We supply end-of-line equipment to builders of bagging and packing machines, and they ask for a floor-mounted palletizing robot, complete with vacuum gripper, to build into their lines. They stack filled bags and cartons, mostly in dusty halls.

1. Lift 25 kg from above. The smallest load has a top of 350 × 250 mm. If a crease or an edge leaves part of the gripping face uncovered, the rest must still hold.
2. Keep the load level everywhere, and turn it at least 90° either way about the vertical.
3. Reach at least 1,850 mm from the robot's turning axis to the gripper's, and swing through at least 250°.
4. Stack to 1,200 mm above the mounting face, with load centres 900 to 1,500 mm from the turning axis.
5. Make 400 cycles an hour with a swing of 150° between conveyor and pallet.
6. Bolt to our customers' pedestals with four M20 anchors on 440 × 340 mm. The foot must fit within 600 × 500 mm.
7. Weigh no more than 550 kg, and lift by crane in one piece.
8. Offer a tool face to ISO 9409-1-100-6-M8, because some builders fit their own grippers.
9. Run on 400 V three-phase, 5 kW on average, and on air at 6 bar, no more than 250 L/min. Drives and controls go in the builder's cabinet; everything plugs in at the rear of the foot.
10. Keep working in fine dust.
11. On a stop or a loss of air, the arm must stay up and the load must not be let go.
12. We expect to take 150 a year.

The maker has general machining, sheet metal, welding and assembly, and buys from foundries, forges, extruders, moulders, gear cutters, rubber converters, platers and the usual drive and pneumatics suppliers.

## Design

**What 25 kg at arm's length asks**

The load weighs 245 N. I estimate the wrist at 30 kg and the gripper at 15 kg, so 70 kg hangs at the end of the arm. At 400 cycles an hour I have 9 s each. Two swings of 150° at 120°/s, with 0.7 s added to each for ramps, take 3.9 s and leave 5.1 s for the dips and the grip.

**Keeping the big motors off the arm**

An arm with a motor in the elbow is simpler to link up. But a 3.8 kW servo and its reducer weigh 39 kg, and at 0.8 m that adds 39 × 9.81 × 0.8 = 306 N m to the shoulder. So both arm drives face each other on the waist. One turns the main arm; the other turns a 260 mm crank, whose rod pulls the forearm's tail.

Main arm and forearm are 800 and 850 mm long. At the widest elbow angle of 155° they span 1,611 mm. With 280 mm from waist axis to shoulder and 180 mm from wrist pivot to tool axis, the reach is 2,071 mm.

**A level load without a fifth motor**

A driven wrist pivot would need another servo at the far end, and would tilt the load if it lost its place. Two parallelograms do the job passively: a rod from waist to a triangle on the elbow, and another from triangle to wrist. The wrist's lever is 200 mm, but at both ends of the forearm's range only 200 × sin 25° = 85 mm of it works. The rod then carries 70 × 9.81 × 0.18 / 0.085 = 1.5 kN at rest, which suits a 32 × 3 mm tube with welded eyes: 850 mm of it buckles only at some 83 kN.

**Torque, axis by axis**

- **Waist:** 15 N m × 125 × 0.8 gives 1,500 N m. I estimate the stretched, loaded arm at 430 kg m², and the ramp of 3 rad/s² asks 1,300 N m.
- **Shoulder:** the reducer limits it to 1,600 N m. Full reach asks about 900 N m, of which a gas spring takes 4,500 N × 0.16 m = 720 N m.
- **Elbow:** also 1,600 N m, against 70 × 9.81 × 0.85 = 584 N m plus the forearm's own weight.
- **Tool turn:** 3.18 N m × 81 × 0.8 gives 206 N m, far more than a bag needs: even 25 kg half a metre off the axis takes only 6.25 kg m² × 10 rad/s² = 63 N m. The reducer's main bearings also carry the gripper.

At the ends of the fold, the crank's peak of 4,000 N m puts 4,000 / (0.26 × sin 25°) = 36 kN through the drive rod. Its spherical roller bearings are rated 60 kN static, and they take up misalignment between the two reducer seats. I estimate 29 kN on each elbow bearing at the waist's peak torque, against 71 kN.

**Castings, bar and plate for 150 a year**

Most of the links are hollow or pocketed shapes with bored seats. Sand casting gives them from patterns that 150 a year can bear; weldments would need jigs and stress relief before boring. It asks for 1.2° of draft, stock on the machined pads, and cores that come out through openings the cables or joints mostly need anyway.

Waist, main arm, crank and drive rod are ductile iron, because they bend or pull hard. Base and wrist housing are grey iron. The forearm is A356-T6: in iron it would weigh about 20 kg more, which is some 160 N m at the shoulder. Shafts and pins are turned and ground 42CrMo4. Brackets are 4 mm laser-cut sheet.

**Many small cups**

Six 100 mm cups would have nearly the same area as thirty-five of 42 mm, but one crease would then cost a sixth of the grip. I choose 35 silicone bellows cups, seven by five at 46 mm. Their lips cover 318 × 226 mm, inside the smallest carton. In theory each holds 1,385 mm² × 0.06 MPa = 83 N. On slack bags I count on only 15 N, so 525 N in all, twice the load.

Each cup fitting holds a loose ball. Air rushing into an uncovered cup lifts the ball and all but shuts the port. That needs 9 L/min; the ejectors draw 720 L/min, or 20 per cup with every cup open.

A remote blower would need a wide hose across a turning joint. Two ejector cartridges in the gripper need only 8 mm air hoses. Below their extruded body, a lid with milled channels, a foam gasket and a tapped plate form the manifold.

**Cables through the joints**

The waist reducer is hollow. A fixed tube of 52 mm bore guards the cables there, and a coil in the base takes the swing. The arm's bundle enters the main arm on the shoulder axis and leaves below the elbow. Axis 4's two cables run inside the forearm; air and signals follow a conduit outside. A spiral-wrapped loop feeds the turning gripper. Plugs and air fittings sit on a panel at the rear of the base.

**Building and servicing it**

Base, reducer and waist are joined first. Then come each arm reducer, its link, bell and motor. The forearm receives bearings and seals on the bench, and its shafts are pushed through in place. Triangle, rods and wrist follow.

The gripper is closed and tested separately, then hung by four M6 screws reached from above. Cups pull off by hand. Grease goes in beside each of the three large motors, and through the side of the wrist. To free the gas spring, the arm leans forward, a split collar goes between the rod's shoulder and the cylinder, and the arm leans back until the collar carries the force.

**Check against the brief**

1. **25 kg, small tops, partial cover:** the cups fit the smallest top. Holding force is to be tested on real bags. With only 18 cups covered, 270 N barely exceeds the weight and leaves little for the swing: missed for slack bags. For twice the weight, softer lips must bring each cup to 2 × 245 / 18 = 27 N. The test must show that they do, also on a bag held by one side, where the cups share its weight unevenly.
2. **Level, and turned 90°:** level is met by the parallelograms, and the angle by ±180° of turn; whether the hose loop runs freely over it is to be tested. Only the controller limits that turn; it has no hard stop.
3. **Reach and swing:** met, 2,071 mm and 280°, of which the longer waist buffer may take no more than 280 − 250 = 30°.
4. **Stack height:** met. The lips rise to 600 + 800 + 850 × sin 20° − 252 = 1,439 mm, and 1,200 mm is reached at both 900 and 1,500 mm. At 900 mm they rise no higher than about 1,350 mm, so a carton taller than 150 mm must come to the top layer from an open side.
5. **400 cycles an hour:** to be tested.
6. **Pedestal:** met, with a foot of 520 × 420 mm, 556 mm long over the rear sockets, and holes of 22 mm on 440 × 340. Unanchored, the robot can tip, so it travels bolted to a skid of 1,200 × 1,000 mm (not in the model yet), with its centre of mass over the middle. I estimate that centre at 700 mm above the floor, so the skid tips only beyond arctan (500 / 700) = 35°. Off the skid, the robot must hang from the crane until anchored.
7. **Mass and lifting:** estimated at 450 kg, to be weighed; two M16 eye bolts, each rated 700 kg on a straight pull, lift it from a spreader beam with the arm folded back.
8. **Tool face:** met, with six M8 threads on a 100 mm circle, a 63 mm pilot and an 8 mm dowel hole. The pin for our own gripper is pressed into our adapter plate and comes off with it. In the flange, its collar would stand 1.9 mm proud, and a builder's gripper would need a recess for it.
9. **Supplies:** 400 V, air and plugs are met, with 2 × 105 = 210 L/min while gripping. The short release pulse comes only once the controller has shut off the ejectors. Its valve could pass 600 L/min, so the lid's fitting has a 1.8 mm throttle: at 6 bar a 1 mm hole passes some 65 L/min, and this one 65 × 1.8² = 210 L/min. The air tank of point 11 must fill no faster than 250 L/min, and before work begins. The 5 kW average is to be measured.
10. **Dust:** bearings are sealed, but the cups' screens have 1.9 mm holes and stop only scraps. Fine dust reaches the ball valves and ejectors; whether they keep working is to be tested. If they clog, finer screens must go in, and the flow through them be worked out again.
11. **Stop or loss of air:** spring brakes are there to hold the arm. The shoulder asks the most of them, 900 / 156 = 5.8 N m at the motor if the gas spring fails; the motor's maker must confirm a higher brake torque before release. The vacuum valve is open without current, and flaps shut the vacuum in. But there is no reservoir, and an uncovered cup leaks 5 L/min, so without air a porous or partly covered load is held only briefly: missed for such loads. A pressure switch must have the load set down while an air tank behind a non-return valve feeds the ejectors; its size has to be worked out. A fence with a locked gate must keep people out.
12. **150 a year:** met by the choice of processes; capacity is to be confirmed with the foundry.

Other weak spots remain. The waist's buffer takes 800 J, but a stretched, loaded arm at full speed carries ½ × 430 × 2.09² = 940 J, and the motor's rotor and the gears some 160 J more, so the brake must take speed off first. Should that fail, a longer buffer must take it all; its length has to be worked out, and costs some swing. The waist's far cheek bends sideways, by estimate to 240 MPa in an emergency stop, so the waist is EN-GJS-600-3, which yields at 370 MPa; the softer EN-GJS-400-15 yields at 250 MPa, which leaves next to nothing. The present buffer's 32 kN × 0.222 m = 7.1 kN m is nearly twice the waist drive's peak of 3,750 N m and could still bend the cheek for good, so the longer buffer must also be softer. The forearm's thick places may hold shrinkage voids, so first castings should be sectioned. The diamond pins have only 0 to 0.024 mm of press, so each is also trapped between the pieces it locates.

To the buyer: the model that follows still lacks the softer cup lips, the air tank with its non-return valve and pressure switch, the longer, softer waist buffer, and the skid. Its release waits for all of them.

design.py (build123d, millimetres) builds the pieces and their assembly, and ends with product, the parts list, where each made piece names the folder of its shop programs. Its other words: bodies: what moves as one, the first standing still; joins: how the copies of a body hold; joints: a tree, each at 0 in the pose drawn; holds_by: the pair that keeps a setting, or hand, or load; rattles: tumbles in a closed room; stops: copies that meet at the end of a range; loops: pins that close a linkage; couples: gears, screws, belts and cables; cables: drawn only; order: each copy with the way it comes from, and how far; show: about six seconds of the product at work; stands: false if it is held, hung or bolted down; mounted: what a wall, door or bench holds; in_place: wound, tied or threaded where it sits; carries: the load of its use; yearly: how many are made in a year; spec: the ratings, loads, sizes and flows of such a product; drives: what moves each axis; tools: tool points with their payload; unit: two parts of one bought reducer or screw. Part 1 of 5:

FILE: design.py
"""Four-axis parallel-link palletizing robot, 25 kg, with a 35-cup vacuum gripper."""

import math
from functools import cache
from typing import NamedTuple

from build123d import *


UP, DOWN, FRONT, REAR, FAR, NEAR = (0, 0, 1), (0, 0, -1), (1, 0, 0), (-1, 0, 0), (0, 1, 0), (0, -1, 0)
ON_BASE = (Align.CENTER, Align.CENTER, Align.MIN)


class Holes(NamedTuple):
    """Like holes that start at spots on a face that looks along out. A tapped hole's depth is its thread's."""

    name: str
    kind: str  # drill, tap, ream, sink, spot (flat floor), mill, seat (milled to fit), bore (boring head), line (bored through with its twin)
    spots: list
    out: tuple
    d: float
    depth: float
    lead: float = 0
    pitch: float = 0


class Motor(NamedTuple):
    """Catalogue sizes of a flange-mounted servo motor."""

    side: float
    pilot: float
    circle: float
    screw: float
    flange: float
    shaft: float
    reach: float
    key: float
    stator: float
    brake: float
    encoder: float


class Pivot(NamedTuple):
    """Catalogue sizes of a pivot's tapered roller bearings, seals and locknut, and the diameter of its cover."""

    journal: float
    seat: float
    width: float
    cup: float
    land: float
    inner_seal: float
    recess: float  # in the fork's ears; also the outer seal's diameter
    nut_d: float
    nut: float
    cover: float
    neck: float  # DIN 5418: the largest diameter against the cone's small face,
    cage_d: float  # and the diameter and depth of the room for the cage, which stands out past it
    cage: float


class Diamond(NamedTuple):
    """Catalogue sizes of a diamond locating pin. It clocks a piece that a pilot or a round dowel centres, and leaves their distance free."""

    d: float
    shank: float
    head_d: float
    head: float
    land: float
    collar: tuple = (0, 0)  # diameter and thickness, between shank and head
    press: float = 0.02  # the shank is p6, in an H7 hole


def polar(r, angle):
    return r * math.cos(math.radians(angle)), r * math.sin(math.radians(angle))


def swung(point, angle):
    """A point of the plane, turned about the origin."""
    return polar(math.hypot(*point), math.degrees(math.atan2(point[1], point[0])) + angle)


def ring_z(circle, count, z, first=0.0, x=0.0, y=0.0):
    """Spots on a pitch circle about an upright axis."""
    return [(x + u, y + v, z) for u, v in (polar(circle / 2, first + 360 * k / count) for k in range(count))]


def ring_y(circle, count, y, first=0.0, x=0.0, z=0.0):
    """Spots on a pitch circle about an axis along y."""
    return [(x + u, y, z + v) for u, v, _ in ring_z(circle, count, 0, first)]


# ---- Standards
COARSE = {3: 0.5, 4: 0.7, 5: 0.8, 6: 1, 8: 1.25, 10: 1.5, 12: 1.75, 16: 2}
CAP_HEAD = {3: (5.5, 2.5), 4: (7, 3), 5: (8.5, 4), 6: (10, 5), 8: (13, 6), 10: (16, 8), 12: (18, 10), 16: (24, 14)}  # ISO 4762: head, key
G18, G18_PITCH, G14, G14_PITCH = 9.73, 0.907, 13.16, 1.337  # ISO 228 pipe threads
DRAFT, STOCK, ROOT = 1.2, 2.5, 3  # sand castings: degrees, machining stock, fillet round a boss
GLAND = {2: (1.5, 2.7), 3: (2.4, 4)}  # O-ring cord: depth and width of its groove

# ---- Axes and links
SHOULDER_X, SHOULDER_Z = 280, 600
MAIN_ARM, FOREARM, CRANK = 800, 850, 260
WRIST_OFFSET, WRIST_DROP = 180, 252  # from the wrist pivot to axis 4, and down to the cup lips
LEAN = 20  # main arm, forward of upright
PITCH, TOOL_TURN = 46, 4  # forearm below level; axis 4
SWING, LEANS, PITCHES, FOLDS, OVERRUN = 140, (-40, 85), (-20, 110), (25, 155), 1  # limits of waist, lean, pitch and the angle in the elbow; way on to the buffers
REAR_LEVER, FRONT_LEVER = polar(300, 150), polar(200, 45)  # short sides of the two levelling parallelograms
HORN, BALANCER_AT = 160, 560  # balancer pins: above the shoulder, along the main arm

# ---- Wrist pivot and elbow. Two tapered roller bearings stand back to back on shoulders in the forearm's hub;
# the nut draws their cones onto a spacer that is ground 0.03 short of the gap between them, which is the preload
WRIST_PIVOT = Pivot(30, 55, 17, 13, 40, 47, 62, 45, 7, 90, 35, 48.5, 3)  # 32006 X, KM6
ELBOW_PIVOT = Pivot(40, 68, 19, 14.5, 50, 58, 72, 58, 9, 100, 46, 61, 4)  # 32008 X, KM8: load centres 84 apart, 29 kN each at the waist's peak torque, C0 71 kN
HUB_HALF, EAR_INSIDE, EAR_OUTSIDE, EAR_R = 54, 57.5, 100, 45
EAR_FLOOR, EAR_FIT = 87, 72  # floor of an ear's recess, and the end of its fitted bore
SEAL_WIDTH, INNER_SEAL, CUP_PRESS = 7, 4, 0.05
LIP_GRIP = 1  # the inner seals have no garter spring: their lips are this much smaller than the spacer
LAND_END = HUB_HALF - SEAL_WIDTH - 1
WINDOW_HALF, ELBOW_CORE_HALF, COVER, SHAFT_FLANGE, NUT_PITCH = 18, 16, 3, 6, 1.5

# ---- Ends of the levelling rods, measured from the face that the pin stands on
JOURNAL, RECESS, EYE_BEARING, EYE_SHOULDER, COVER_CIRCLE = 30, 62, 23.8, 54, 76  # 3206 bearings
PIN_SHANK, PIN_COLLAR, PIN_END, PIN_PRESS, PIN_SCREW_SEAT = 18, 7, 40, 0.03, 24  # an M10 screw draws each pin onto its collar
EYE_GAP, EYE_WIDTH, EYE_CAP, EYE_SOCKET, ROD_TUBE, ROD_WALL = 4, 38, 4, 41, 32, 3
CAP_SPIGOT = EYE_GAP + EYE_WIDTH - PIN_COLLAR - EYE_BEARING

# ---- Drive rod, on the arm's centre plane. At the ends of the fold the crank's peak torque puts 36 kN through it
DRIVE_BEARING, DRIVE_EYE_HALF, DRIVE_BAR = 25, 18, (28, 32)  # sealed spherical roller bearings, C0 60 kN; depth and width of the shank
THRUST_WASHER, CIRCLIP, CIRCLIP_GROOVE = (52, 78, 2), 2, (65, 2.15)  # the washer keeps the rod from rolling; DIN 472, 62 x 2
DRIVE_SEAT, DRIVE_CAP = -DRIVE_EYE_HALF - THRUST_WASHER[2] - 0.3, DRIVE_BEARING / 2 + CAP_SPIGOT  # y of the faces that the crank's pin and the eye's cap stand on
DRIVE_SHANK_D, DRIVE_SHANK, DRIVE_COLLAR, DRIVE_END = 45, 32, -DRIVE_SEAT - DRIVE_BEARING / 2, 42
CLEVIS_HALF, CLEVIS_FLOOR, CLEVIS_R, CLEVIS_ROOT = 22, 42, 46, -64  # the forearm's tail holds its pin in two cheeks
DRIVE_ROD_HOLES = [*(Holes("bearing seat", "bore", [(x, y, 0)], FAR, RECESS - 0.02, y + DRIVE_BEARING / 2, 0.8) for x, y in ((0, DRIVE_CAP), (MAIN_ARM, DRIVE_EYE_HALF))),
                   Holes("bearing shoulder", "mill", [(x, -DRIVE_EYE_HALF, 0) for x in (0, MAIN_ARM)], NEAR, EYE_SHOULDER + 2, 6),
                   Holes("cap screws", "tap", ring_y(COVER_CIRCLE, 4, DRIVE_CAP, 45), FAR, 5, 10)]
DRIVE_ROD_GROOVES = [Holes("circlip groove", "mill", [(MAIN_ARM, DRIVE_BEARING / 2 + CIRCLIP_GROOVE[1], 0)], FAR, *CIRCLIP_GROOVE)]
DRIVE_ROD_TOOLING = [Holes("tooling holes", "drill", [(x, DRIVE_BAR[1] / 2, 0) for along in (56, 70) for x in (along, MAIN_ARM - along)], FAR, 6.6, DRIVE_BAR[1] + 1)]

# ---- Drives
BIG_MOTOR = Motor(130, 110, 145, 8, 14, 22, 57, 8, 195, 60, 35)
SMALL_MOTOR = Motor(80, 70, 90, 5, 8, 19, 35, 6, 105, 35, 25)
MODULE, PINION_TEETH, GEAR_TEETH, GEAR_WIDTH, PINION_WIDTH, BACKLASH = 2, 29, 104, 20, 25, 0.1
PINION_ANGLE = 225  # the waist's motor stands behind the crank and beside the drive rod
PINION_XY = polar(MODULE * (PINION_TEETH + GEAR_TEETH) / 2, PINION_ANGLE)
PINION_LENGTH, PINION_KEYWAY, GEAR_BORE, GEAR_CIRCLE = 50.5, BIG_MOTOR.shaft / 2 + 3.3, 72, 88
WAIST_RATIO, ARM_RATIO, WRIST_RATIO = 34.86, 156, 81
WAIST_SPIGOT, WAIST_CIRCLE, BASE_CIRCLE, BASE_PILOT, CABLE_TUBE, CABLE_BORE = 290, 320, 210, 100, 60, 52  # size 200C
ARM_SPIGOT, ARM_FLANGE_D, ARM_CIRCLE, HUB_CIRCLE, HUB_PILOT, ARM_BACK = 198, 238, 220, 140, 80, 180  # size 160N
ARM_SEAT, ARM_FLANGE, ARM_GRIP, BELL_FLANGE, BELL = 35, 30, 90, 15, 65
NECK, NECK_SPIGOT, NECK_CIRCLE, NECK_FLANGE, WRIST_OUTPUT = 133, 113, 123, 15, 38  # size 25N
WAIST_FLANGE, SPIGOT_RING, TUBE_RING, HUB_RING = 38, 7, 20, 158  # O-rings: way along a spigot and along the cable tube, bore of the one round the hub screws
DOWEL, DOWEL_ANGLE, CASE_SCREWS, CASE_SINK = (10, 20), 45, 135, 9  # a dowel clocks each case and carrier; two screws hold an arm reducer until its bell is on
REDUCER_DIAMOND = Diamond(DOWEL[0], DOWEL[1] / 2, 9.9, DOWEL[1] / 2, 2.5)  # that dowel takes up 0.18 either way in its distance from the pilot; the screws carry the torque
GREASE_WAY, HUB_DRAIN_R, MAIN_DRAIN, CRANK_DRAIN, BASE_DRAIN = 7, 55, 160, 200, (112, 105)  # grease goes in beside the motor, and out through the carrier: bore, radii and angles
# Each axis is zeroed by a gauge pin in two reamed holes: waist straight ahead, main arm upright, crank level; axis 4 by a gauge with two pins.
ZERO_PIN, ZERO_R = 8, 160

# ---- Stop of axis 1: a post on the base and a dog under the waist, mitred so that they meet a buffer squarely. It takes 800 J at 32 kN
STOP_R, STOP_BAR, STOP_DOWEL, STOP_SINK, POST_BUFFER = 222, 80, (16, 40), 13, (80, 80, 12)  # buffer: diameter, height, stud
STOP_MITRE = (180 - SWING - OVERRUN) / 2
STOP_HALF = (polar(STOP_R, STOP_MITRE)[1] - POST_BUFFER[1] / 2) / math.cos(math.radians(STOP_MITRE))
STOP_SCREWS, STOP_PIN, STOP_PAD = [(STOP_R + 4, 0), (STOP_R + 24, -28), (STOP_R + 24, 28)], STOP_R - 23, (STOP_R + 42, 58)
STOP_HOLES = [Holes("screw seats", "spot", [(*p, STOP_BAR) for p in STOP_SCREWS], UP, 20, STOP_SINK),
              Holes("screw holes", "drill", [(*p, STOP_BAR - STOP_SINK) for p in STOP_SCREWS], UP, 13.5, STOP_BAR - STOP_SINK + 0.3)]
POST_HOLES = [*STOP_HOLES, Holes("dowel and zero pin", "ream", [(STOP_PIN, 0, STOP_BAR)], UP, STOP_DOWEL[0], STOP_BAR + 0.3)]
DOG_HOLES = [*STOP_HOLES, Holes("dowel", "ream", [(STOP_PIN, 0, 0)], DOWN, STOP_DOWEL[0], STOP_DOWEL[1] / 2 + 0.5)]  # blind, so that the dowel can't drop out
POST_STUDS = [Holes("buffer studs", "tap", [(STOP_R, side * STOP_HALF, 42.5)], (*polar(1, side * (90 + STOP_MITRE)), 0), POST_BUFFER[2], 19) for side in (1, -1)]


def dowel_hole(spot, out, name="reducer dowel", size=DOWEL):
    return Holes(name, "ream", [spot], out, size[0], size[1] / 2 + 0.5)


def drain_holes(spot, out, length):
    """A grease way, drilled from the outside into the side of a cross hole that lies length deep, and the thread of its plug."""
    return [Holes("drain", "drill", [spot], out, GREASE_WAY, length - 1.5), Holes("drain plug", "tap", [spot], out, 8, 12, pitch=1)]


# ---- Base
FOOT, BASE_TOP, PANEL_X, PANEL_Z, PANEL = (520, 420, 26), 215, -264, 98, (190, 146, 4)
ANCHORS = [(x, y, FOOT[2]) for x in (-220, 220) for y in (-170, 170)]
PANEL_SCREWS = [(x, y) for x in (-85, 0, 85) for y in (-63, 63)]
PANEL_SOCKETS, PANEL_AIR, PANEL_BATTERY, BATTERY = [(16, 26), (16, -26)], [(-58, 34), (-58, -34)], (-58, 0), (22, 54)
SOCKET_CUTOUT, SOCKET_SCREWS = (82, 35), [(x, y) for x in (-51.5, 51.5) for y in (-16, 16)]  # size 16B heavy-duty housing
EARTH, CEILING, DRAIN_BOSS = (-66, 0, BASE_TOP - 28), BASE_TOP - 30, 190
BASE_CLAMP, BASE_CLAMP_D, HANGER, BASE_LOOP = (-144, -30, 60), 54, (72, 26), 62  # the harness is clamped here and coiled to the axis: its hanger's width and foot, the bends' radius
HANGER_SCREWS = [(BASE_CLAMP[0] + 17, BASE_CLAMP[1] + v, CEILING) for v in (-22, 22)]
BASE_SCREWS = ring_z(BASE_CIRCLE, 12, BASE_TOP - 28)
BASE_HOLES = [
    Holes("screw seats", "spot", [(x, y, z - 2) for x, y, z in (*BASE_SCREWS, EARTH)], DOWN, 22, 2),
    Holes("post screws", "tap", [(-x, y, BASE_TOP) for x, y in STOP_SCREWS], UP, 12, 26),
    dowel_hole((-STOP_PIN, 0, BASE_TOP), UP, "stop dowel", STOP_DOWEL),
    dowel_hole((*polar(BASE_CIRCLE / 2, DOWEL_ANGLE), BASE_TOP), UP),
    Holes("drain seal", "spot", [(*polar(*BASE_DRAIN), BASE_TOP)], UP, 13, GLAND[2][0]),
    Holes("grease way", "drill", [(*polar(*BASE_DRAIN), BASE_TOP)], UP, GREASE_WAY + 2, 22),
    Holes("reducer pilot", "seat", [(0, 0, BASE_TOP)], UP, BASE_PILOT, 5.5, 0.5),
    Holes("tube flange seat", "mill", [(0, 0, BASE_TOP - 5.5)], UP, 76.2, 3.5),
    Holes("cable way", "mill", [(0, 0, BASE_TOP - 9)], UP, CABLE_BORE + 2, 22),
    Holes("reducer screws", "drill", ring_z(BASE_CIRCLE, 12, BASE_TOP), UP, 13.5, 31),
    Holes("anchor seats", "spot", ANCHORS, UP, 44, 1.5, 0.4),
]
BASE_JIG = [Holes("tooling holes", "drill", ring_z(240, 6, BASE_TOP + 4, 15), UP, 6.6, 36),
            Holes("floor pins", "drill", [(x, y, FOOT[2]) for x in (-235, 235) for y in (-128, 128)], UP, 8, 32), Holes("anchor holes", "drill", ANCHORS, UP, 22, 32),
            Holes("panel screws", "tap", [(PANEL_X, u, PANEL_Z + v) for u, v in PANEL_SCREWS], REAR, 5, 10), Holes("earth screw", "tap", [(*EARTH[:2], EARTH[2] - 2)], DOWN, 6, 14),
            Holes("hanger screws", "tap", HANGER_SCREWS, DOWN, 6, 11), *drain_holes((*polar(DRAIN_BOSS, BASE_DRAIN[1]), BASE_TOP - 18), (*polar(1, BASE_DRAIN[1]), 0), DRAIN_BOSS - BASE_DRAIN[0])]

# ---- Waist, from its underside
WAIST_Z, TURNTABLE_R, DECK, GEAR_Z, CHEEK_TOP = 300, 190, 95, 40, 493
AXLE = (SHOULDER_X, SHOULDER_Z - WAIST_Z)
ARM_FACE, CRANK_FACE = 120, -70  # y of the two reducers' output faces
FAR_PAD, NEAR_PAD = ARM_FACE + ARM_SEAT, CRANK_FACE - ARM_SEAT
LOWER_SEAT, UPPER_SEAT, BALANCER_SEAT = 158, 123, -120  # y of the faces that the pins stand on
WAIST_LUG, WAIST_HORN = (AXLE[0] + REAR_LEVER[0], AXLE[1] + REAR_LEVER[1]), (AXLE[0], AXLE[1] + HORN)
CHEEK_WAY, CHEEK_WAY_D, DECK_EARTH = (140, 152), 36, (34, -35, DECK)
LIFT_X, LIFT_YS = 140, (-93, 142)  # two eye bolts over the centre of mass in the transport pose: main arm right back, elbow shut
# Where the cables lie (u, v, diameter): in axis 1, power and encoder cable of each large motor, the arm's bundle and the waist's earth; in a cheek, one motor's pair
AXIS_LANES = [(-9.5, -11.5, 9), (-9, -3, 6), (-12, 9, 9), (-16, 1.5, 6), (11, -10.5, 9), (4, -15, 6), (5, 6, 24), (-2, -18, 3.5)]
TRUNK = AXIS_LANES[6][:2]
CHEEK_LANES = [(-7, 0, 9), (7, 8, 6)]
# In the arm's bundle: axis 4's power and encoder cable, two air lines, the gripper's signal cable, and the links' earth in the middle; then axis 4's pair alone
ARM_LANES = [*((*polar(8, 72 * k), d) for k, d in enumerate((8, 6, 8, 8, 9))), (0, 0, 3.5)]
WRIST_LANES, WRIST_CLAMP = [(-5, 0, 8), (6, 0, 6)], (26, 16)
HOLDER_FEET, HOLDER_FOOT, HOLDER_AXIS, HOLDER_BORE, CONDUIT, DECK_HOLDER = 20, 4, 17.5, 26, 25, (72, TRUNK[1], 119)

# ---- Buffered stops of lean, pitch and fold. Peak torque squeezes a buffer by a third, and the links stay clear to half
BUFFER, SPUR, SPUR_DRAFT, SPUR_REACH = (50, 25, 10), (36, 92, 168), 3, 142  # a spur on each hub: from x, to x, and its length; where its buffer meets it
SPUR_FACE = (SPUR[0] + SPUR_REACH * math.tan(math.radians(SPUR_DRAFT)), -SPUR_REACH)
ARM_STOPPED, CRANK_STOPPED = (90 - LEANS[1] - OVERRUN, 90 - LEANS[0] + OVERRUN), (180 - PITCHES[1] - OVERRUN, 180 - PITCHES[0] + OVERRUN)


def buffer_seat(stopped, point, normal, y, axle=AXLE):
    """Spot and direction of the buffer that a link's face (a point and its normal's angle) meets when the link stands at the angle stopped."""
    (x, z), (u, v) = swung(point, stopped), polar(BUFFER[1], stopped + normal)
    return (axle[0] + x + u, y, axle[1] + z + v), stopped + normal


def buffer_studs(seats):
    return [Holes("buffer studs", "tap", [spot], (polar(-1, angle)[0], 0, polar(-1, angle)[1]), BUFFER[2], 23) for spot, angle in seats]


BUFFER_SEATS = [*(buffer_seat(ARM_STOPPED[0], SPUR_FACE, 180 + SPUR_DRAFT, y) for y in (77, -48)),
                buffer_seat(ARM_STOPPED[1], (200, 84), 86, 87), buffer_seat(CRANK_STOPPED[1], (240, 50.7), 79.1, -48)]
FORE_UNDER, FOLD_PAD, TAIL_UNDER, TAIL_PAD = 62, 400, 44, -215  # the forearm's belly meets one buffer on the main arm, its tail two
SHUT, STRETCHED = 180 + FOLDS[0] - OVERRUN, 180 + FOLDS[1] + OVERRUN
FOLD_SEATS = [buffer_seat(SHUT, (FOLD_PAD, -FORE_UNDER), -90, 15, (MAIN_ARM, 0)),
              *(buffer_seat(STRETCHED, (TAIL_PAD, -TAIL_UNDER), -90, y, (MAIN_ARM, 0)) for y in (-30, 30))]


def pin_holes(x, y, z, out, thread, shank=PIN_SHANK, d=JOURNAL):
    """A pin's seat, and the thread in its floor."""
    return [Holes("pin seat", "bore", [(x, y, z)], out, d, shank + 1, 0.5), Holes("pin screw", "tap", [(x, y - (shank + 1) * out[1], z)], out, 10, thread)]


def rebate(spot, pilot):
    """Room for an O-ring round the mouth of a pilot bore."""
    return Holes("seal rebate", "mill", [spot], UP, pilot + 2 * GLAND[2][1], GLAND[2][0])


def fork_holes(x, p, outside, floor, fit, inside):
    """A fork's two ears: recesses, shaft bore, and the threads for the shaft's flange."""
    holes = []
    for side, out in ((1, FAR), (-1, NEAR)):
        holes.append(Holes("ear recess", "seat", [(x, side * outside, 0)], out, p.recess, outside - floor, 0.5))
        if fit < floor:
            holes.append(Holes("relief", "mill", [(x, side * floor, 0)], out, p.land + 1.5 if side > 0 else p.recess - 4, floor - fit))
        holes.append(Holes("shaft bore", "line", [(x, side * fit, 0)], out, p.land, fit - inside + 2.5, 0.5))
    return holes + [Holes("shaft screws", "tap", ring_y((p.land + p.recess) / 2, 6, floor, 0, x), FAR, 5, 12)]


def ear_holes(x, p, *covered):
    covers = [Holes("cover screws", "tap", ring_y((p.recess + p.cover) / 2, 6, out[1] * EAR_OUTSIDE, 30, x), out, 5, 11) for out in covered]
    return fork_holes(x, p, EAR_OUTSIDE, EAR_FLOOR, EAR_FIT, EAR_INSIDE) + covers


def hub_holes(x, p, core_half):
    """One of the forearm's hubs, stepped from each side for outer seal, cup, cage and inner seal."""
    shoulder, lip = LAND_END - p.width, LAND_END - p.width - p.cage - INNER_SEAL
    steps = [("seal seat", "seat", p.recess, HUB_HALF, SEAL_WIDTH, 0.5), ("cup seat", "bore", p.seat - CUP_PRESS, HUB_HALF - SEAL_WIDTH, p.width + 1, 0.6),
             ("cage room", "seat", p.cage_d, shoulder, p.cage, 0.3), ("inner seal seat", "seat", p.inner_seal, shoulder - p.cage, INNER_SEAL, 0.4),
             ("spacer way", "mill", p.land + 1.5, lip, lip - core_half + 1.5, 0)]
    return [Holes(name, kind, [(x, out[1] * y, 0)], out, d, depth, lead) for out in (FAR, NEAR) for name, kind, d, y, depth, lead in steps]


def tooling_holes(rows, stations):
    """Pairs of holes through both side walls of a link: they hold it on the mill."""
    nearest = lambda x: min(rows, key=lambda row: abs(row[0] - x))
    return [Holes("tooling holes", "drill", [(x, nearest(x)[k] + 2 * out[1], v) for x, z in stations for v in (-z, z)], out, 6.6, 22) for k, out in ((2, FAR), (1, NEAR))]


def output_holes(y, out, drain):
    """Pilot, threads, dowel and grease way for the output of an arm reducer."""
    return [Holes("reducer pilot", "seat", [(0, y, 0)], out, HUB_PILOT, 5, 0.5), Holes("reducer screws", "tap", ring_y(HUB_CIRCLE, 9, y, 20), out, 12, 35),
            dowel_hole((HUB_CIRCLE / 2, y, 0), out), Holes("grease way", "drill", ring_y(2 * HUB_DRAIN_R, 1, y, drain), out, GREASE_WAY + 2, 18)]


def hub_drain(y, out, rim, angle):
    return drain_holes(ring_y(2 * rim, 1, y - 14 * out[1], angle)[0], ring_y(2, 1, 0, angle)[0], rim - HUB_DRAIN_R)


WAIST_HOLES = [
    Holes("waist reducer seat", "seat", [(0, 0, 0)], DOWN, WAIST_SPIGOT, 20, 1),
    Holes("waist reducer screws", "tap", ring_z(WAIST_CIRCLE, 8, 0, 22.5), DOWN, 16, 31),
    dowel_hole((*polar(WAIST_CIRCLE / 2, DOWEL_ANGLE), 0), DOWN),
    Holes("dog screws", "tap", [(*p, 0) for p in STOP_SCREWS], DOWN, 12, 26),
    dowel_hole((STOP_PIN, 0, 0), DOWN, "stop dowel", STOP_DOWEL),
    Holes("zero of axis 1", "ream", [(-STOP_PIN, 0, 0)], DOWN, STOP_DOWEL[0], 27),
    Holes("zero of axis 2", "ream", [(AXLE[0], FAR_PAD - 3, AXLE[1] + ZERO_R)], FAR, ZERO_PIN, 28),
    Holes("zero of axis 3", "ream", [(AXLE[0] - ZERO_R, NEAR_PAD + 3, AXLE[1])], NEAR, ZERO_PIN, 28),
    rebate((*PINION_XY, DECK), BIG_MOTOR.pilot),
    Holes("motor pilot", "seat", [(*PINION_XY, DECK - GLAND[2][0])], UP, BIG_MOTOR.pilot, 6 - GLAND[2][0], 0.3),
    Holes("pinion way", "mill", [(*PINION_XY, DECK - 6)], UP, 70, 20),
    Holes("seal seat", "seat", [(0, 0, DECK)], UP, 75, 8, 0.5),
    Holes("tube way", "mill", [(0, 0, DECK - 8)], UP, CABLE_TUBE + 4, 17),
    Holes("motor screws", "tap", ring_z(BIG_MOTOR.circle, 4, DECK, 45, *PINION_XY), UP, 8, 14),
    *(holes for y, out in ((FAR_PAD, FAR), (NEAR_PAD, NEAR)) for holes in (
        Holes("arm reducer seat", "seat", [(AXLE[0], y, AXLE[1])], out, ARM_SPIGOT, 31, 1),
        Holes("arm reducer screws", "tap", ring_y(ARM_CIRCLE, 12, y, 0, *AXLE), out, 10, 34),
        Holes("case screws", "tap", ring_y(ARM_CIRCLE, 2, y, CASE_SCREWS, *AXLE), out, 8, 16),
        dowel_hole(ring_y(ARM_CIRCLE, 1, y, DOWEL_ANGLE, *AXLE)[0], out),
        Holes("cable way", "mill", [(CHEEK_WAY[0], y - 17 * out[1], CHEEK_WAY[1])], out, CHEEK_WAY_D, 14))),
    *pin_holes(WAIST_LUG[0], LOWER_SEAT, WAIST_LUG[1], FAR, 18),
    *pin_holes(WAIST_HORN[0], BALANCER_SEAT, WAIST_HORN[1], NEAR, 16),
]
WAIST_JIG = [Holes("grease ports", "tap", [(x, y, DECK - 3) for x, y in ((-105, 65), (0, -122), (115, 20))], UP, 8, 24, pitch=1),
             Holes("holder screws", "tap", [(DECK_HOLDER[0], DECK_HOLDER[1] + v, DECK_HOLDER[2] + 4) for v in (-HOLDER_FEET, HOLDER_FEET)], UP, 4, 14),
             Holes("earth screw", "tap", [(*DECK_EARTH[:2], DECK + 4)], UP, 6, 16),
             Holes("eye bolts", "tap", [(LIFT_X, y, CHEEK_TOP + 6) for y in LIFT_YS], UP, 16, 37), *buffer_studs(BUFFER_SEATS)]

# ---- Main arm and forearm. Rows: x along the link, y from and to, z from and to, corner radius
MAIN_ROWS = [(0, 39, 114, -98, 98, 20), (150, 36, 114, -88, 88, 20), (285, 33, 113, -78, 78, 20), (385, -20, 108, -72, 72, 20),
             (480, -82, 100, -66, 65, 20), (560, -96, 96, -62, 60, 20), (MAIN_ARM, -96, 96, -50, 50, 20)]
MAIN_WALL, MAIN_HUB_R, FORK_R, MAIN_WAY, BUSH, BUSH_SEAT, HUB_WAY, MAIN_EARTH = 10, 108, 57, 664, 56, -120, 120, 722
SPUR_SIDES = (42, 112)  # y of the spur's flanks on the parting plane
THROATS, BRIDGE = (490, 455), (58, 18)  # where the openings for the forearm's tail and belly begin; the bridge under the tail's buffers
MAIN_HOLES = [*output_holes(ARM_FACE, FAR, MAIN_DRAIN), *ear_holes(MAIN_ARM, ELBOW_PIVOT, NEAR), *pin_holes(BALANCER_AT, BALANCER_SEAT, 0, NEAR, 19),
              Holes("cable bush seat", "seat", [(MAIN_WAY, BUSH_SEAT, 0)], NEAR, BUSH, 37, 0.5), Holes("earth screw", "tap", [(MAIN_EARTH, -EAR_OUTSIDE, 0)], NEAR, 6, 16),
              Holes("zero of axis 2", "ream", [(ZERO_R, ARM_FACE, 0)], FAR, ZERO_PIN, 10)]
MAIN_JIG = [*tooling_holes(MAIN_ROWS, [(130, 60), (250, 52), (610, 32)]), *buffer_studs(FOLD_SEATS), *hub_drain(ARM_FACE, FAR, MAIN_HUB_R, MAIN_DRAIN)]
NOSE_R, PAD_R, FORE_TOP = 56, 46, 36  # the low back lets the wrist motor pass when the forearm is tucked under
FORE_ROWS = [(-CRANK, -50, 50, -TAIL_UNDER, 34, 6), (-180, -50, 50, -TAIL_UNDER, 48, 6), (0, -50, 50, -FORE_UNDER, 76, 12), (140, -50, 50, -FORE_UNDER, 78, 12),
             (600, -50, 50, -FORE_UNDER, FORE_TOP, 8), (FOREARM, -49, 49, -NOSE_R, FORE_TOP, 6)]
FORE_WALL, FORE_WAY, FORE_EARTH, FORE_HOLDERS = 8, 230, 275, (390, 540)
FORE_BOSSES = [(FORE_WAY, 21), (FORE_EARTH, 13), *((x, 28) for x in FORE_HOLDERS)]
FORE_HOLES = [*hub_holes(0, ELBOW_PIVOT, ELBOW_CORE_HALF), *hub_holes(FOREARM, WRIST_PIVOT, WINDOW_HALF), *fork_holes(-CRANK, WRIST_PIVOT, HUB_HALF, CLEVIS_FLOOR, CLEVIS_FLOOR, CLEVIS_HALF),
              Holes("cable clamp seat", "seat", [(FORE_WAY, -HUB_HALF, 0)], NEAR, WRIST_CLAMP[0], 15, 0.5), Holes("earth screw", "tap", [(FORE_EARTH, -HUB_HALF, 0)], NEAR, 6, 15),
              Holes("holder screws", "tap", [(x, -HUB_HALF, z) for x in FORE_HOLDERS for z in (-HOLDER_FEET, HOLDER_FEET)], NEAR, 4, 15)]
FORE_TOOLING = tooling_holes(FORE_ROWS, [(100, 40), (660, 20)])
CRANK_HUB_R, CRANK_END_R = 95, 46
CRANK_JIG = [Holes("tooling holes", "drill", [(x, CRANK_FACE + 3, z) for x, z in ((125, -25), (125, 25), (185, 0))], NEAR, 6.6, 15), *hub_drain(CRANK_FACE, NEAR, CRANK_HUB_R, CRANK_DRAIN)]
CRANK_HOLES = [*output_holes(CRANK_FACE, NEAR, CRANK_DRAIN), *pin_holes(CRANK, DRIVE_SEAT, 0, FAR, 20, DRIVE_SHANK, DRIVE_SHANK_D),
               Holes("zero of axis 3", "ream", [(ZERO_R, CRANK_FACE + 3, 0)], NEAR, ZERO_PIN, 14)]

# ---- Levelling triangle, about the elbow
TRIANGLE_BACK = 103
TRIANGLE_FRONT = TRIANGLE_BACK + EYE_WIDTH
TRIANGLE_HOLES = [
    Holes("bearing seat", "bore", [(0, TRIANGLE_FRONT, 0)], FAR, RECESS, EYE_WIDTH + EYE_GAP - PIN_COLLAR, 0.8),
    Holes("bearing shoulder", "mill", [(0, TRIANGLE_BACK + 3, 0)], FAR, EYE_SHOULDER, 3.5),
    Holes("cap screws", "tap", ring_y(COVER_CIRCLE, 4, TRIANGLE_FRONT, 45), FAR, 5, 10),
    Holes("pin seat", "bore", [(FRONT_LEVER[0], UPPER_SEAT, FRONT_LEVER[1])], FAR, JOURNAL, UPPER_SEAT - TRIANGLE_BACK + 0.5, 0.5),
    *pin_holes(REAR_LEVER[0], LOWER_SEAT, REAR_LEVER[1], FAR, 20),
]

# ---- Wrist, from axis 4 at the height of the pivot
WRIST_R, WRIST_TOP, WRIST_UNDER, WRIST_EDGE, NECK_Z, POCKET_X = 91, 22, 44.5, 12, -81, -120
MOTOR_PAD, MOTOR_PLATE, MOTOR_PLATE_D, MOTOR_PLATE_CIRCLE, MOTOR_PLATE_PILOT = 24, 12, 114, 100, 60
SIDE_PAD, FRONT_PAD = -92.5, -78
SHEET, VENT_PLUG = 4, (0, 87, -8)  # thickness of the two brackets, and the grease room's upper plug
LUG, LUG_SCREWS, LUG_DOWELS = 20, (-110, -72, -34), (-91, -53)
DIAMOND_COLLAR, COLLAR_SEAT = (11, 1.9), (12, 2)  # the collar of a diamond pin of 8 is shut in between the pieces that it joins
LUG_DIAMOND = Diamond(8, 8, 7.97, 12, 2, DIAMOND_COLLAR)  # clocks the lug about its round dowel, and takes up 0.06 either way
LUG_PAD, LUG_PIN = UPPER_SEAT - LUG, (FRONT_LEVER[0] - WRIST_OFFSET, FRONT_LEVER[1])
SIDE_SCREWS, FRONT_SCREWS, OIL_PLUG = [(-39, 6), (-72, -3)], [(56, 15), (56, -1)], (-3, -65, -60)
TOWER, TOWER_HALF, TUNNEL = (-87, 0, 50), 22, (34, 5)  # the motor's cables pass through a notch in the pocket's wall into a tunnel (roof, floor), and are clamped in a tower on it
PLUG_RELIEF = [(OIL_PLUG[0], OIL_PLUG[2], 7.5), (OIL_PLUG[0], OIL_PLUG[2] + 8, 3)]  # the drop-shaped seat of the neck's plug: x, z and radius of its two ends
WRIST_HOLES = [
    Holes("reducer seat", "seat", [(0, 0, NECK_Z)], DOWN, NECK_SPIGOT, 13, 0.5),
    Holes("reducer screws", "tap", ring_z(NECK_CIRCLE, 16, NECK_Z, 11.25), DOWN, 5, 11.5),
    rebate((0, 0, MOTOR_PAD), MOTOR_PLATE_PILOT),
    Holes("motor plate pilot", "seat", [(0, 0, MOTOR_PAD - GLAND[2][0])], UP, MOTOR_PLATE_PILOT, 18.5, 0.3),
    Holes("motor plate screws", "tap", ring_z(MOTOR_PLATE_CIRCLE, 4, MOTOR_PAD), UP, 6, 11),
    *ear_holes(-WRIST_OFFSET, WRIST_PIVOT, FAR, NEAR),
    Holes("cable clamp seat", "seat", [TOWER], UP, WRIST_CLAMP[0], WRIST_CLAMP[1] + 4, 0.5),
    Holes("zero of axis 4", "ream", [(0, WRIST_R, -26)], FAR, ZERO_PIN, 12),
    Holes("lug screws", "tap", [(x, LUG_PAD, 0) for x in LUG_SCREWS], FAR, 10, 18),
    Holes("lug dowels", "ream", [(x, LUG_PAD, 0) for x in LUG_DOWELS], FAR, 8, 12),
    Holes("collar seat", "spot", [(LUG_DOWELS[1], LUG_PAD, 0)], FAR, *COLLAR_SEAT),
    Holes("side bracket screws", "tap", [(x, SIDE_PAD, z) for x, z in SIDE_SCREWS], NEAR, 6, 11.5),
    Holes("front bracket screws", "tap", [(x, FRONT_PAD, z) for x, z in FRONT_SCREWS], NEAR, 6, 11.5),
    Holes("plug seat", "spot", [(OIL_PLUG[0], OIL_PLUG[1] - 12, OIL_PLUG[2])], NEAR, 2 * PLUG_RELIEF[0][2], 12),
    Holes("plug thread", "tap", [OIL_PLUG], NEAR, 8, 14, pitch=1),
    Holes("plug seat", "spot", [(VENT_PLUG[0], WRIST_R, VENT_PLUG[2])], FAR, 13, WRIST_R - VENT_PLUG[1]),
    Holes("plug thread", "tap", [VENT_PLUG], FAR, 8, 10, pitch=1),
    Holes("vent", "drill", [VENT_PLUG], FAR, 6, 36),
]
WRIST_TOOLING = [Holes("tooling holes", "tap", ring_z(84, 4, MOTOR_PAD + STOCK, 45), UP, 8, 23, pitch=1)]  # plugged after milling
SIDE_OUTLINE = [(-100, -13), (-31, -13), (-31, 17), (-70, 21), (-98, 56), (-122, 56), (-137, 35), (-129, 28), (-123, 0), (-110, 0)]
WRIST_HOLDER, HOLDER_SLOPE = (-109, 23), -28
SHELF_Z, SHELF_X, SHELF_END, BRACKET_FOOT, STRIP_X, STRIP_END = 28, (45, 116), -189, -9, 92, -92
TIES_X, TIES_Z, TIE, TIE_LOOP = (STRIP_X + SHELF_X[1]) / 2, (-82, -52, -22), (2.5, 1), 10
BULKHEADS, BULKHEAD, ELBOW_TURNS, SIGNAL_AT, SIGNAL = [(81, -170), (92, -132)], 14, (148, 172), (86, -103), 18
ELBOW_RISE, ELBOW_LEG, STRAIGHT_FITTING, HOSE, SIGNAL_CABLE = 16, 27, 19, 8, 9

# ---- Gripper, from the cup lips
CUP_D, CUP_HEIGHT, CUP_NECK, CUP_WAIST, CUP_WALL, CUP_PITCH = 42, 34, 18.5, 23, 1.2, 46
CUPS = [(i * CUP_PITCH, j * CUP_PITCH) for i in range(-3, 4) for j in range(-2, 3)]
MANIFOLD, CORNER = (328, 236), 7
COLLAR, WASHER, CUP_PLATE, VALVE_PLATE, LID, BODY_HEIGHT, ADAPTER = 11, 2, 4, 12, 10, 28, (218, 264, 12)
GASKET, GASKET_SHEET, END_GASKET, END_SHEET = 1, 1.5, 0.8, 1  # squeezed and free; a washer at each plate screw sets the manifold's gap
VALVE_Z = CUP_HEIGHT + COLLAR + WASHER
PLATE_Z = VALVE_Z - CUP_PLATE
LID_Z = VALVE_Z + VALVE_PLATE + GASKET
BODY_Z = LID_Z + LID
ADAPTER_Z = BODY_Z + BODY_HEIGHT
ADAPTER_TOP = ADAPTER_Z + ADAPTER[2]
PLATE_SCREWS = [(62.8 * (i - 2.5), 55 * (j - 2)) for i in range(6) for j in range(5) if i in (0, 5) or j in (0, 4)] + [(0, -69), (0, 69)]
# Each fitting is a flow valve: 9 L/min lift its ball against the key socket, whose six corners stay open by 0.6 mm2.
# Through them a covered cup empties in 0.15 s, and its ball drops again; an uncovered one leaks 5 L/min.
FITTING_KEY, BALL, SCREEN, BALL_ROOM, BALL_ROOF, BARB = 4, 6, (7, 4), 6.8, 19, 7
BALL_SEAT = BALL_ROOF + (BALL_ROOM - FITTING_KEY) / 2 * math.tan(math.radians(20))
BALL_REST = SCREEN[1] - BARB + BALL / 2
BALL_LIFT = BALL_SEAT - math.sqrt(BALL ** 2 - FITTING_KEY ** 2) / 2 - BALL_REST
CHANNEL, CHANNEL_DEPTH, CROSS_CHANNELS, PORT_GROOVE = 12, 4, (-104, -23, 23, 104), (40, 46, 1.5)
BODY, SLOT_Y, SLOT_MOUTH, END_COVER = (230, 100), 38, 8.2, 7.5
EJECTOR, EJECTOR_Y, AIR_X = 19, 11, -90
BODY_SCREWS, BODY_DOWELS = [(x, y) for x in (-72, 72) for y in (-26, 26)], [(-85, -24), (85, 24)]
SLOT_SCREWS, SLOT_SINK = [(x, y) for x in (-95, 95) for y in (-SLOT_Y, SLOT_Y)], 6.5  # the closed gripper hangs on these four, put in from above beside the wrist
BLOW_PORT, SWITCH_AT, SWITCH_PORT, SWITCH_SCREWS = (-120, -92), (-104, 64), 13, (-10, 4)
BLOW_VALVE, VALVE, VALVE_SCREWS, VALVE_OUT, VALVE_IN = (23, -100), (18, 66, 26), (-6, 22), (-9, -16, 18), (9, 10, 11)
BLOW_THROTTLE = 1.8  # in the lid's fitting: passes 210 L/min at 6 bar
VACUUM_VALVE, TOOL_HOLDER = (134, 82), (45, 95)
FLANGE_D, FLANGE_CIRCLE, FLANGE_PILOT, FLANGE_SINK = 125, 100, 63, 2  # ISO 9409-1-100-6-M8
FLANGE = WRIST_DROP + NECK_Z - WRIST_OUTPUT - ADAPTER_TOP + FLANGE_SINK
OUTPUT_SCREWS, OUTPUT_PILOT, OUTPUT_DOWEL = [polar(40, a + b) for a in (90, 210, 330) for b in (-15, 15)], 40, polar(38, 30)
TOOL_DIAMOND = Diamond(8, 7.5, 7.95, 5, 2, DIAMOND_COLLAR)  # one each clocks flange, adapter and ejector body, and takes up 0.09 either way; the shank ends short of the adapter's underside
FLANGE_HOLES = [
    Holes("screw seats", "spot", [(*p, 0) for p in OUTPUT_SCREWS], DOWN, 14, 9),
    Holes("reducer screws", "drill", [(*p, 9) for p in OUTPUT_SCREWS], DOWN, 9, FLANGE - 8),
    Holes("tool screws", "tap", ring_z(FLANGE_CIRCLE, 6, 0, 30), DOWN, 8, 14),
    Holes("tool dowel", "ream", [(FLANGE_CIRCLE / 2, 0, 0)], DOWN, 8, 9),
    Holes("output dowel", "ream", [(*OUTPUT_DOWEL, 0)], DOWN, 8, FLANGE + 0.3),
    Holes("collar seat", "spot", [(*OUTPUT_DOWEL, FLANGE)], UP, *COLLAR_SEAT),
    Holes("zero of axis 4", "ream", [(0, FLANGE_D / 2, 12)], FAR, ZERO_PIN, 5),
]
ADAPTER_HOLES = [
    Holes("flange seat", "seat", [(0, 0, ADAPTER[2])], UP, FLANGE_D, FLANGE_SINK, 0.4),
    Holes("flange screws", "drill", ring_z(FLANGE_CIRCLE, 6, 0, 30), DOWN, 9, ADAPTER[2]),
    Holes("flange screw heads", "sink", ring_z(FLANGE_CIRCLE, 6, 0, 30), DOWN, 18.3, 0),
    Holes("dowels", "ream", [(FLANGE_CIRCLE / 2, 0, 0), *((*p, 0) for p in BODY_DOWELS)], DOWN, 8, ADAPTER[2] + 0.3),
    Holes("lower collar seat", "spot", [(*BODY_DOWELS[1], 0)], DOWN, *COLLAR_SEAT),
    Holes("upper collar seat", "spot", [(FLANGE_CIRCLE / 2, 0, ADAPTER[2] - FLANGE_SINK)], UP, *COLLAR_SEAT),
    Holes("slot screws", "drill", [(*p, 0) for p in SLOT_SCREWS], DOWN, 6.6, ADAPTER[2]),
    Holes("slot screw seats", "spot", [(*p, ADAPTER[2]) for p in SLOT_SCREWS], UP, 11, SLOT_SINK),
    Holes("spare and holder threads", "tap", [(x, y, 0) for x in (-41, 41) for y in (-95, -112.5)] + [(TOOL_HOLDER[0], TOOL_HOLDER[1] + v, 0) for v in (-HOLDER_FEET, HOLDER_FEET)], DOWN, 4, ADAPTER[2] + 1),
    Holes("switch tube", "drill", [(SWITCH_AT[0], SWITCH_AT[1] + SWITCH_PORT, 0)], DOWN, 6, ADAPTER[2] + 1),
    Holes("valve and switch screws", "tap", [(x, y + v, ADAPTER[2]) for (x, y), screws in ((BLOW_VALVE, VALVE_SCREWS), (SWITCH_AT, SWITCH_SCREWS)) for v in screws], UP, 3, 8),
]
LID_HOLES = [
    Holes("suction port", "mill", [(0, 0, LID)], UP, 34, LID + 0.5),
    Holes("blow-off port", "tap", [(*BLOW_PORT, 0)], DOWN, G18, LID + 0.5, pitch=G18_PITCH),
    Holes("switch port", "tap", [(SWITCH_AT[0], SWITCH_AT[1] + SWITCH_PORT, 0)], DOWN, 5, LID + 1),
    Holes("valve screws", "tap", [(VACUUM_VALVE[0], VACUUM_VALVE[1] + v, LID) for v in VALVE_SCREWS], UP, 3, 7),
    Holes("plate screws", "tap", [(*p, 0) for p in PLATE_SCREWS], DOWN, 5, LID + 1),
    Holes("body screws", "drill", [(*p, 0) for p in BODY_SCREWS], DOWN, 6.6, LID + 1),
    Holes("body screw heads", "sink", [(*p, 0) for p in BODY_SCREWS], DOWN, 13.8, 0),
]
VALVE_PLATE_HOLES = [
    Holes("cup ports", "tap", [(*p, 0) for p in CUPS], DOWN, G14, VALVE_PLATE + 3, pitch=G14_PITCH),
    Holes("plate screws", "drill", [(*p, 0) for p in PLATE_SCREWS], DOWN, 5.5, VALVE_PLATE + 0.2),
]
CUP_PLATE_HOLES = [
    Holes("plate screws", "drill", [(*p, 0) for p in PLATE_SCREWS], DOWN, 5.5, 5),
    Holes("plate screw heads", "sink", [(*p, 0) for p in PLATE_SCREWS], DOWN, 11.2, 0),
]
BODY_HOLES = [
    Holes("suction ports", "drill", [(0, y, 0) for y in (-EJECTOR_Y, EJECTOR_Y)], DOWN, 12, 10),
    Holes("body screws", "tap", [(*p, 0) for p in BODY_SCREWS], DOWN, 6, 12),
    Holes("dowels", "ream", [(*p, BODY_HEIGHT) for p in BODY_DOWELS], UP, 8, 5.5),
    Holes("air port", "tap", [(AIR_X, BODY[1] / 2, BODY_HEIGHT / 2)], FAR, G18, 9, pitch=G18_PITCH),
    Holes("air gallery", "drill", [(AIR_X, BODY[1] / 2, BODY_HEIGHT / 2)], FAR, 6, BODY[1] / 2 + EJECTOR_Y),
    *(Holes("cover screws", "tap", [(out[0] * BODY[0] / 2, y, BODY_HEIGHT / 2) for y in (-SLOT_Y, SLOT_Y)], out, 5, 14) for out in (FRONT, REAR)),
]
CARTRIDGE_BORES = [Holes("cartridge bores", "ream", [(out[0] * BODY[0] / 2, y, BODY_HEIGHT / 2) for y in (-EJECTOR_Y, EJECTOR_Y)], out, EJECTOR, BODY[0] / 2 + 2, 0.6) for out in (FRONT, REAR)]
END_COVER_HOLES = [Holes("cover screws", "drill", [(x, 0, END_COVER) for x in (-SLOT_Y, SLOT_Y)], UP, 5.5, END_COVER + 0.5),
                   Holes("cover screw heads", "sink", [(x, 0, END_COVER) for x in (-SLOT_Y, SLOT_Y)], UP, 11.2, 0)]
EXHAUST_HOLES = [Holes("silencer ports", "tap", [(x, 0, END_COVER) for x in (-EJECTOR_Y, EJECTOR_Y)], UP, G14, END_COVER + 3, pitch=G14_PITCH)]

# ---- Holes of the turned pieces
CAP_HOLES = [Holes("screw holes", "drill", ring_z(COVER_CIRCLE, 4, EYE_CAP, 45), UP, 5.5, EYE_CAP + 1)]
EYE_HOLES = [Holes("cap screws", "tap", ring_z(COVER_CIRCLE, 4, EYE_WIDTH, 45), UP, 5, 10),
             Holes("tube socket", "mill", [(EAR_R, 0, EYE_WIDTH / 2)], FRONT, ROD_TUBE + 0.3, EAR_R - EYE_SOCKET)]
BELL_HOLES = [Holes("reducer screws", "drill", ring_z(ARM_CIRCLE, 12, BELL_FLANGE), UP, 11, BELL_FLANGE + 0.5),
              Holes("motor screws", "tap", ring_z(BIG_MOTOR.circle, 4, BELL, 45), UP, 8, 13),
              Holes("grease ports", "tap", [(0, 79, BELL), (79, 0, BELL)], UP, 8, 23, pitch=1)]
MOTOR_PLATE_HOLES = [Holes("plate screws", "drill", ring_z(MOTOR_PLATE_CIRCLE, 4, MOTOR_PLATE), UP, 6.6, MOTOR_PLATE + 0.5),
                     Holes("motor screws", "tap", ring_z(SMALL_MOTOR.circle, 4, MOTOR_PLATE, 45), UP, 5, MOTOR_PLATE + 2)]
GEAR_HOLES = [Holes("screw holes", "drill", ring_z(GEAR_CIRCLE, 6, GEAR_WIDTH), UP, 6.6, GEAR_WIDTH + 0.5)]


def cover_holes(p):
    return [Holes("screw holes", "drill", ring_z((p.recess + p.cover) / 2, 6, COVER, 30), UP, 5.5, COVER + 1)]


def shaft_holes(p, floor=EAR_FLOOR):
    return [Holes("screw holes", "drill", ring_z((p.land + p.recess) / 2, 6, floor + SHAFT_FLANGE), UP, 5.5, SHAFT_FLANGE + 1)]


# ---- Half sections of the turned pieces: diameter, z, and a chamfer where there is one

def shaft_section(p, shoulder=LAND_END, floor=EAR_FLOOR, stub=()):
    end, top = -floor - p.nut - 2, floor + SHAFT_FLANGE
    section = [(0, end), (p.journal, end, 1.2), (p.journal, shoulder), (p.land - 0.03, shoulder, 1), (p.land - 0.03, floor), (p.recess - 1, floor, 0.5), (p.recess - 1, top, 0.5), *stub]
    return [*section, (0, section[-1][1])]


def shaft_rounds(p, shoulder=LAND_END, floor=EAR_FLOOR):
    """What is ground: diameter, from, to. The nut's thread ends where the first begins."""
    return [(p.journal, 2 - floor, shoulder), (p.land - 0.03, shoulder, floor)]


def sleeve_section(p, shoulder=LAND_END, floor=EAR_FLOOR):
    length = floor + 1 - shoulder
    return [(p.journal + 0.04, 0, 0.5), (p.land - 0.03, 0, 1), (p.land - 0.03, length, 1), (p.journal + 0.04, length, 0.5)]


def spacer_section(p):
    """Its ends are turned down to clear the bearings' cages"""
    half = LAND_END - p.width
    end = [(p.land - 0.03, half - p.cage, 1), (p.neck, half - p.cage), (p.neck, half, 0.3), (p.journal + 0.2, half, 0.5)]
    return [*((d, -z, *chamfer) for d, z, *chamfer in reversed(end)), *end]


def cover_section(p):
    return [(0, -1.5), (p.recess - 0.2, -1.5, 0.5), (p.recess - 0.2, 0), (p.cover, 0), (p.cover, COVER, 0.5), (0, COVER)]

def pin_section(d, shank, collar, end):
    return [(11, -shank), (d + PIN_PRESS, -shank, 1), (d + PIN_PRESS, 0), *collar, (JOURNAL, collar[-1][1]), (JOURNAL, end, 1.2), (17, end), (17, PIN_SCREW_SEAT), (11, PIN_SCREW_SEAT)]


STUB, PIN_THREAD = TRIANGLE_BACK - EYE_GAP, PIN_COLLAR + EYE_BEARING - 2
ELBOW_SHAFT_SECTION = shaft_section(ELBOW_PIVOT, stub=[(38, EAR_FLOOR + SHAFT_FLANGE), (38, STUB + PIN_COLLAR, 0.5), (JOURNAL, STUB + PIN_COLLAR), (JOURNAL, STUB + PIN_END, 1.2)])
ELBOW_SHAFT_ROUNDS = [*shaft_rounds(ELBOW_PIVOT), (JOURNAL, STUB + PIN_COLLAR, STUB + PIN_THREAD)]
TAIL = (WRIST_PIVOT, DRIVE_BEARING / 2, CLEVIS_FLOOR)  # the tail's pin and sleeve are the wrist pivot's, shortened
PIN_SECTION = pin_section(JOURNAL, PIN_SHANK, [(38, 0, 0.5), (38, PIN_COLLAR, 0.5)], PIN_END)
PIN_ROUNDS = [(JOURNAL + PIN_PRESS, -PIN_SHANK, 0), (JOURNAL, PIN_COLLAR, PIN_THREAD)]
DRIVE_PIN_SECTION = pin_section(DRIVE_SHANK_D, DRIVE_SHANK, [(THRUST_WASHER[0] - 0.2, 0, 0.3), (THRUST_WASHER[0] - 0.2, 1.6, 0.3), (38, 1.6), (38, DRIVE_COLLAR, 0.5)], DRIVE_END)
DRIVE_PIN_ROUNDS = [(DRIVE_SHANK_D + PIN_PRESS, -DRIVE_SHANK, 0), (JOURNAL, DRIVE_COLLAR, DRIVE_COLLAR + DRIVE_BEARING - 2)]
CAP_SECTION = [(0, 0), (EYE_SHOULDER, 0), (EYE_SHOULDER, -CAP_SPIGOT, 0.5), (RECESS - 0.2, -CAP_SPIGOT, 0.5), (RECESS - 0.2, 0), (2 * EAR_R, 0), (2 * EAR_R, EYE_CAP, 0.5), (0, EYE_CAP)]
EYE_SECTION = [(EYE_SHOULDER, 0, 0.5), (2 * EAR_R, 0, 1), (2 * EAR_R, EYE_WIDTH, 0.5), (RECESS, EYE_WIDTH, 0.8), (RECESS, PIN_COLLAR - EYE_GAP), (EYE_SHOULDER, PIN_COLLAR - EYE_GAP)]
BELL_SECTION = [(ARM_BACK, 0, 1), (ARM_FLANGE_D, 0, 1), (ARM_FLANGE_D, BELL_FLANGE, 1), (200, BELL_FLANGE), (200, BELL, 6),
                *((BIG_MOTOR.pilot + 2 * GLAND[2][1], BELL - down) for down in (0, GLAND[2][0])), (BIG_MOTOR.pilot, BELL - GLAND[2][0], 0.3), (BIG_MOTOR.pilot, BELL - 20), (ARM_BACK, BELL - 20)]
MOTOR_PLATE_SECTION = [(44, -4, 0.5), (MOTOR_PLATE_PILOT - 0.04, -4, 0.5), (MOTOR_PLATE_PILOT - 0.04, 0), (MOTOR_PLATE_D, 0, 0.5), (MOTOR_PLATE_D, MOTOR_PLATE, 1),
                       *((SMALL_MOTOR.pilot + 2 * GLAND[2][1], MOTOR_PLATE - down) for down in (0, GLAND[2][0])), (SMALL_MOTOR.pilot, MOTOR_PLATE - GLAND[2][0], 0.3),
                       (SMALL_MOTOR.pilot, MOTOR_PLATE - 5), (44, MOTOR_PLATE - 5)]
FLANGE_SECTION = [(0, 6), (FLANGE_PILOT, 6), (FLANGE_PILOT, 0, 0.5), (FLANGE_D - 0.05, 0, 0.5), (FLANGE_D - 0.05, FLANGE, 2), (OUTPUT_PILOT - 0.03, FLANGE),
                  (OUTPUT_PILOT - 0.03, FLANGE + 4, 0.5), (0, FLANGE + 4)]
TUBE_LENGTH = WAIST_Z + DECK + 4 - (BASE_TOP - 9)
TUBE_SECTION = [(CABLE_BORE, 0, 1.5), (76, 0, 0.5), (76, 3.7, 0.5), (CABLE_TUBE, 3.7), (CABLE_TUBE, TUBE_LENGTH, 1), (CABLE_BORE, TUBE_LENGTH, 1.5)]
TUBE_GROOVE = (CABLE_TUBE - 2 * GLAND[2][0], TUBE_RING - GLAND[2][1] / 2, TUBE_RING + GLAND[2][1] / 2)
GEAR_TIP, PINION_TIP = MODULE * (GEAR_TEETH + 2), MODULE * (PINION_TEETH + 2)
GEAR_SECTION = [(GEAR_BORE, 0, 0.5), (GEAR_TIP, 0), (GEAR_TIP, GEAR_WIDTH, 1), (GEAR_BORE, GEAR_WIDTH, 0.5)]
PINION_SECTION = [(BIG_MOTOR.shaft, 0, 0.5), (PINION_TIP, 0, 1), (PINION_TIP, PINION_WIDTH), (40, PINION_WIDTH), (40, PINION_LENGTH, 1), (BIG_MOTOR.shaft, PINION_LENGTH, 0.5)]
FITTING_TOP = COLLAR + WASHER + VALVE_PLATE
FITTING_SECTION = [(SCREEN[0], -BARB), (10, -BARB), (12, -4.6), (12, 0), (CUP_NECK, 0, 0.3), (CUP_NECK, COLLAR, 0.3), (G14, COLLAR), (G14, FITTING_TOP, 0.6), (FITTING_KEY, FITTING_TOP),
                   (FITTING_KEY, BALL_SEAT), (BALL_ROOM, BALL_ROOF), (BALL_ROOM, SCREEN[1] - BARB), (SCREEN[0], SCREEN[1] - BARB)]
FITTING_GROOVES = [(10, -4, 0), (17.5, 3.5, 4.5), (11.2, COLLAR + 1.5, COLLAR + 3.5)]  # diameter, from, to: behind the barb, round the collar, thread relief above the land that centres the washer
